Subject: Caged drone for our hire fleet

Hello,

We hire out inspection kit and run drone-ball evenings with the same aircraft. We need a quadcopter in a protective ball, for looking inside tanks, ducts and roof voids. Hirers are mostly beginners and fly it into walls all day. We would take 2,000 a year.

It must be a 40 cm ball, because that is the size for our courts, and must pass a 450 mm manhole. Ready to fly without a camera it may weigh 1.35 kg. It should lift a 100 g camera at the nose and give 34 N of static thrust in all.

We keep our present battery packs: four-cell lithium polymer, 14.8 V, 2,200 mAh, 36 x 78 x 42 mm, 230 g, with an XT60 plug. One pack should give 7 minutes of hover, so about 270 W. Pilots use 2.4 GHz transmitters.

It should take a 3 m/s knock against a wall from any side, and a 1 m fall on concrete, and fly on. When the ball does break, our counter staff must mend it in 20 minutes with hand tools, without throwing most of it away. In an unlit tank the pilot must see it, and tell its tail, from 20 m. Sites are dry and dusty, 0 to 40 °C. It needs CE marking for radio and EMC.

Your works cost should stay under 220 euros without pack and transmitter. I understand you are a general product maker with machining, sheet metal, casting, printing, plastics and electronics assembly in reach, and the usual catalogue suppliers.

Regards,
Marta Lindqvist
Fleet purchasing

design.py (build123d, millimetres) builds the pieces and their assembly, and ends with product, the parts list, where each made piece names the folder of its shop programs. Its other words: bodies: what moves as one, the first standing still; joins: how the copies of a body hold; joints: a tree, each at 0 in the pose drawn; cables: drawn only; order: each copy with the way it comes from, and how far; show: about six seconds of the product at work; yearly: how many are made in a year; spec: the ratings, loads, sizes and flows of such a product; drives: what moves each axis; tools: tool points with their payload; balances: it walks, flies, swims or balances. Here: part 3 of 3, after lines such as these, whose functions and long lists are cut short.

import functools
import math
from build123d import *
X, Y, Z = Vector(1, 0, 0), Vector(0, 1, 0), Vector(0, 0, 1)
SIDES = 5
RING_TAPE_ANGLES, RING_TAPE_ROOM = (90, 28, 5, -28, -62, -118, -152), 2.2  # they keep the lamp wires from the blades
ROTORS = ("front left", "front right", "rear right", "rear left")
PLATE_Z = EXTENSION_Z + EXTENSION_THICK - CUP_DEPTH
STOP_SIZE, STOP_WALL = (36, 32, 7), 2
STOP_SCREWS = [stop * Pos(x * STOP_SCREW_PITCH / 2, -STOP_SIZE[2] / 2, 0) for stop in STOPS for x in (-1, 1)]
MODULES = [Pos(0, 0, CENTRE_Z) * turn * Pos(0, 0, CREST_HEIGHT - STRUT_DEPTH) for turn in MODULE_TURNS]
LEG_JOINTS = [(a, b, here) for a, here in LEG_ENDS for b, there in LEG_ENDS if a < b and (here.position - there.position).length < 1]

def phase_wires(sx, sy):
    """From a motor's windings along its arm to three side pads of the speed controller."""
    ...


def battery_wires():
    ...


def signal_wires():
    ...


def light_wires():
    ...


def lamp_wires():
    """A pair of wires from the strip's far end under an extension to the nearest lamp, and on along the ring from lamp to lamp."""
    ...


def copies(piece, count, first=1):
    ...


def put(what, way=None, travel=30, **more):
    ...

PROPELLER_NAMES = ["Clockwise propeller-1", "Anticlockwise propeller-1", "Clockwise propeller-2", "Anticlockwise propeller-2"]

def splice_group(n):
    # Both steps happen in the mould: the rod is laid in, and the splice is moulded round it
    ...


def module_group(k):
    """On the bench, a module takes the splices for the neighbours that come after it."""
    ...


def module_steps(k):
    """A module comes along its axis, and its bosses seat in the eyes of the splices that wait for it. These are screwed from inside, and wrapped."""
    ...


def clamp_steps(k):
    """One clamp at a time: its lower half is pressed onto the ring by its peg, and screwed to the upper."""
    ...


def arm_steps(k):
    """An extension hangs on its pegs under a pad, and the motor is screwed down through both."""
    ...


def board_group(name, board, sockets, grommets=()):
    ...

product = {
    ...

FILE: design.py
    # 1960 rpm a volt gives 4.9 mN m an ampere: 0.1 N m at 21 A, 0.19 N m at 40 A; on 14.8 V, 29,000 rpm unloaded and 23,000 with its propeller
    "drives": [{"joint": name, "by": [f"Motor stator-{n}", f"Motor magnet ring-{n}"], "rated": 0.1, "peak": 0.19, "speed": 174000, "brake": False}
               for n, name in enumerate(ROTORS, 1)],
    # The bare ball carries no tool; the point is where a camera would be strapped
    "tools": [{"on": "Battery stop-1", "at": [0, STOP_SCREWS[0].position.Y, PLATE_Z - STOP_SIZE[1] / 2], "payload_kg": 0.1}],
    "balances": True,
    # Battery rail, 14.8 V, 18 A in hover and 90 A in a burst of full thrust: battery, XT60 with sleeved cups, two 12 AWG leads, speed controller with
    # its capacitor, surge diode and shunts. The flight current has no fuse, since an open one would drop the ball: the flight controller
    # reads the shunts and holds the four motors together to the XT60's ratings, 120 A at any time and 60 A over ten seconds.
    # Low battery cuts nothing, and all processors run on down to 6 V: from the voltage averaged over two seconds the flight controller
    # sounds the buzzer, flashes the strip and warns the transmitter at 14 V, and brings the ball down at 13.2 V. The pack takes a balance charger.
    # Each motor: one 40 A channel of the speed controller, three 20 AWG phase wires along its arm. No brakes or encoders: back-EMF commutates.
    # 10 V, 0.1 A from a regulator on the speed controller: the four gate drivers.
    # Harness, 8 ways: battery voltage (0.3 A, fused at 1 A), ground, four throttle signals, the current reading and a spare, to the flight controller.
    # 5 V, 2 A from the flight controller's converter: receiver (four wires and a plug) and the 3.3 V regulator for processor and gyro.
    # Feed plug, 4 ways: light data and buzzer signal from the flight controller, battery voltage (1.1 A, fused at 2 A) and ground from the speed controller.
    # 5 V, 3 A from the light board: self-driving buzzer (30 mA, switched by a plain output), strip (three wires and a plug), then five lamps.
    # Stop: the transmitter's arming switch or loss of its signal stops all four motors; pulling the XT60, from below and 44 mm under the blades, isolates everything.
    "cables": [*[wire for sx in (-1, 1) for sy in (-1, 1) for wire in phase_wires(sx, sy)],
               *battery_wires(), *signal_wires(), *light_wires(), *lamp_wires()],
    "order": [
        board_group("lower board", "Speed controller-1", "Harness socket-1", copies("Grommet", 4)),
        board_group("middle board", "Flight controller-1", ["Harness socket-2", "Receiver socket-1"], copies("Grommet", 4, 5)),
        board_group("upper board", "Light board-1", ["Feed socket-1", "Strip socket-1"]),
        *[{"group": f"extension {k + 1}", "steps": [put(f"Arm extension-{k + 1}"), put(copies("Ring nut", 3, 3 * k + 1), -Z)]} for k in range(4)],
        *[{"group": f"lower clamp {k + 1}", "steps": [put(f"Clamp half-{k + 1}"), put(copies("Clamp nut", 2, 2 * k + 1), -Z)]} for k in range(SIDES)],
        # The lamp boards are wired into a chain, and the battery leads soldered to the socket's cups and sleeved, on the bench
        *[{"group": f"upper clamp {n}", "steps": [put(f"Clamp half-{SIDES + n}"), put(f"Lamp board-{n}", -Z)]} for n in range(1, SIDES + 1)],
        {"group": "socket", "steps": [put("Battery socket-1"), put(copies("Cup sleeve", 2), Z)]},
        {"group": "airframe", "steps": [
            put("Centre plate-1"), put(copies("Stack screw", 4), -Z, 40), put(copies("Stack nut", 4), Z, 40),
            put(copies("Socket standoff", 2), -Z), put(copies("Socket screw", 2), Z), put("@socket", -Z, 40), put(copies("Socket screw", 2, 3), -Z),
            put(copies("Battery stop", 2), -Z, 50), put(copies("Stop screw", 4), Z, 50), put("Grip pad-1", -Z, 50),
            *[step for k in range(4) for step in arm_steps(k)],
            *[put(name, Z, 50) for name in copies("Ring arc", 4)], put(copies("Ring screw", 12), Z, 50),
            put("Light hoop-1", -Z, 50), put(copies("Hoop screw", 4), -Z), put("Light strip-1", in_place="wound"), put("Aerial-1", Z, 50),
            put(["Spare strap-1", "Spare buckle-1"], in_place="threaded"),
            put("@lower board", Z, 50), put(copies("Wire sleeve", 4), Z, 50), put(copies("Arm tape", 4), in_place="wound"), put("Capacitor-1", Z, 50),
            put("@middle board", Z, 50), put(copies("Harness plug", 2), path=[[0, -10, 0], [0, 0, 50]]),
            put("@upper board", Z), put(copies("Stack locknut", 4), Z), put("Foam tape-1", Z), put("Receiver-1", Z),
            put("Receiver plug-1", path=[[-10, 0, 0], [0, 0, 50]]), put(["Feed plug-1", "Strip plug-1"], path=[[0, 10, 0], [0, 0, 50]]),
            put("Wire tie-1", in_place="tied"), put(["Lead tape-1", "Extension tape-1"], in_place="wound"),
            *[put(f"@upper clamp {n}", Z) for n in range(1, SIDES + 1)], put(copies("Ring tape", len(RING_TAPE_ANGLES)), in_place="wound"),
            put(PROPELLER_NAMES, Z), put(copies("Propeller nut", 4), Z)]},
        *map(splice_group, range(1, len(LEG_JOINTS) + 1)), *map(module_group, range(len(MODULES))),
        put("@module 1"), *[step for k in range(1, 6) for step in module_steps(k)],
        # The upper halves of the clamps straddle the liners and seat on them: so the airframe is centred, and rests at its height
        put(copies("Clamp liner", 2 * SIDES), in_place="opened"), put("@airframe", Z, 250),
        *[step for k in range(SIDES) for step in clamp_steps(k)],
        *[step for k in range(6, len(MODULES)) for step in module_steps(k)],
        # The battery's strap is threaded through the plate before the boards go on, and only closed here
        put("Battery-1", path=[[0, 0, -32], [0, 107, 0], [0, 0, 15.5], [0, 150, 0]]), put(["Battery strap-1", "Strap buckle-1"], in_place="threaded"),
        put("Battery plug-1", path=[[0, 0, -12], [0, 160, 0]]),
    ],
    "show": [{"light": True, "seconds": 1},
             {"move": {name: 360 * (-1) ** n for n, name in enumerate(ROTORS, 1)}, "seconds": 1.5},
             {"move": {name: 3600 * (-1) ** n for n, name in enumerate(ROTORS, 1)}, "seconds": 3.5, "steady": True}],
    "spec": {"size": [400, 400, 380], "grams": 1050, "volts": 14.8, "watts": 270, "run_hours": 0.12,
             "mates": [["Centre plate-1", "holes 30.5"]],
             "loads": [{"on": f"Motor base-{n}", "newtons": 8.5, "way": [0, 0, 1]} for n in range(1, 5)]},
}
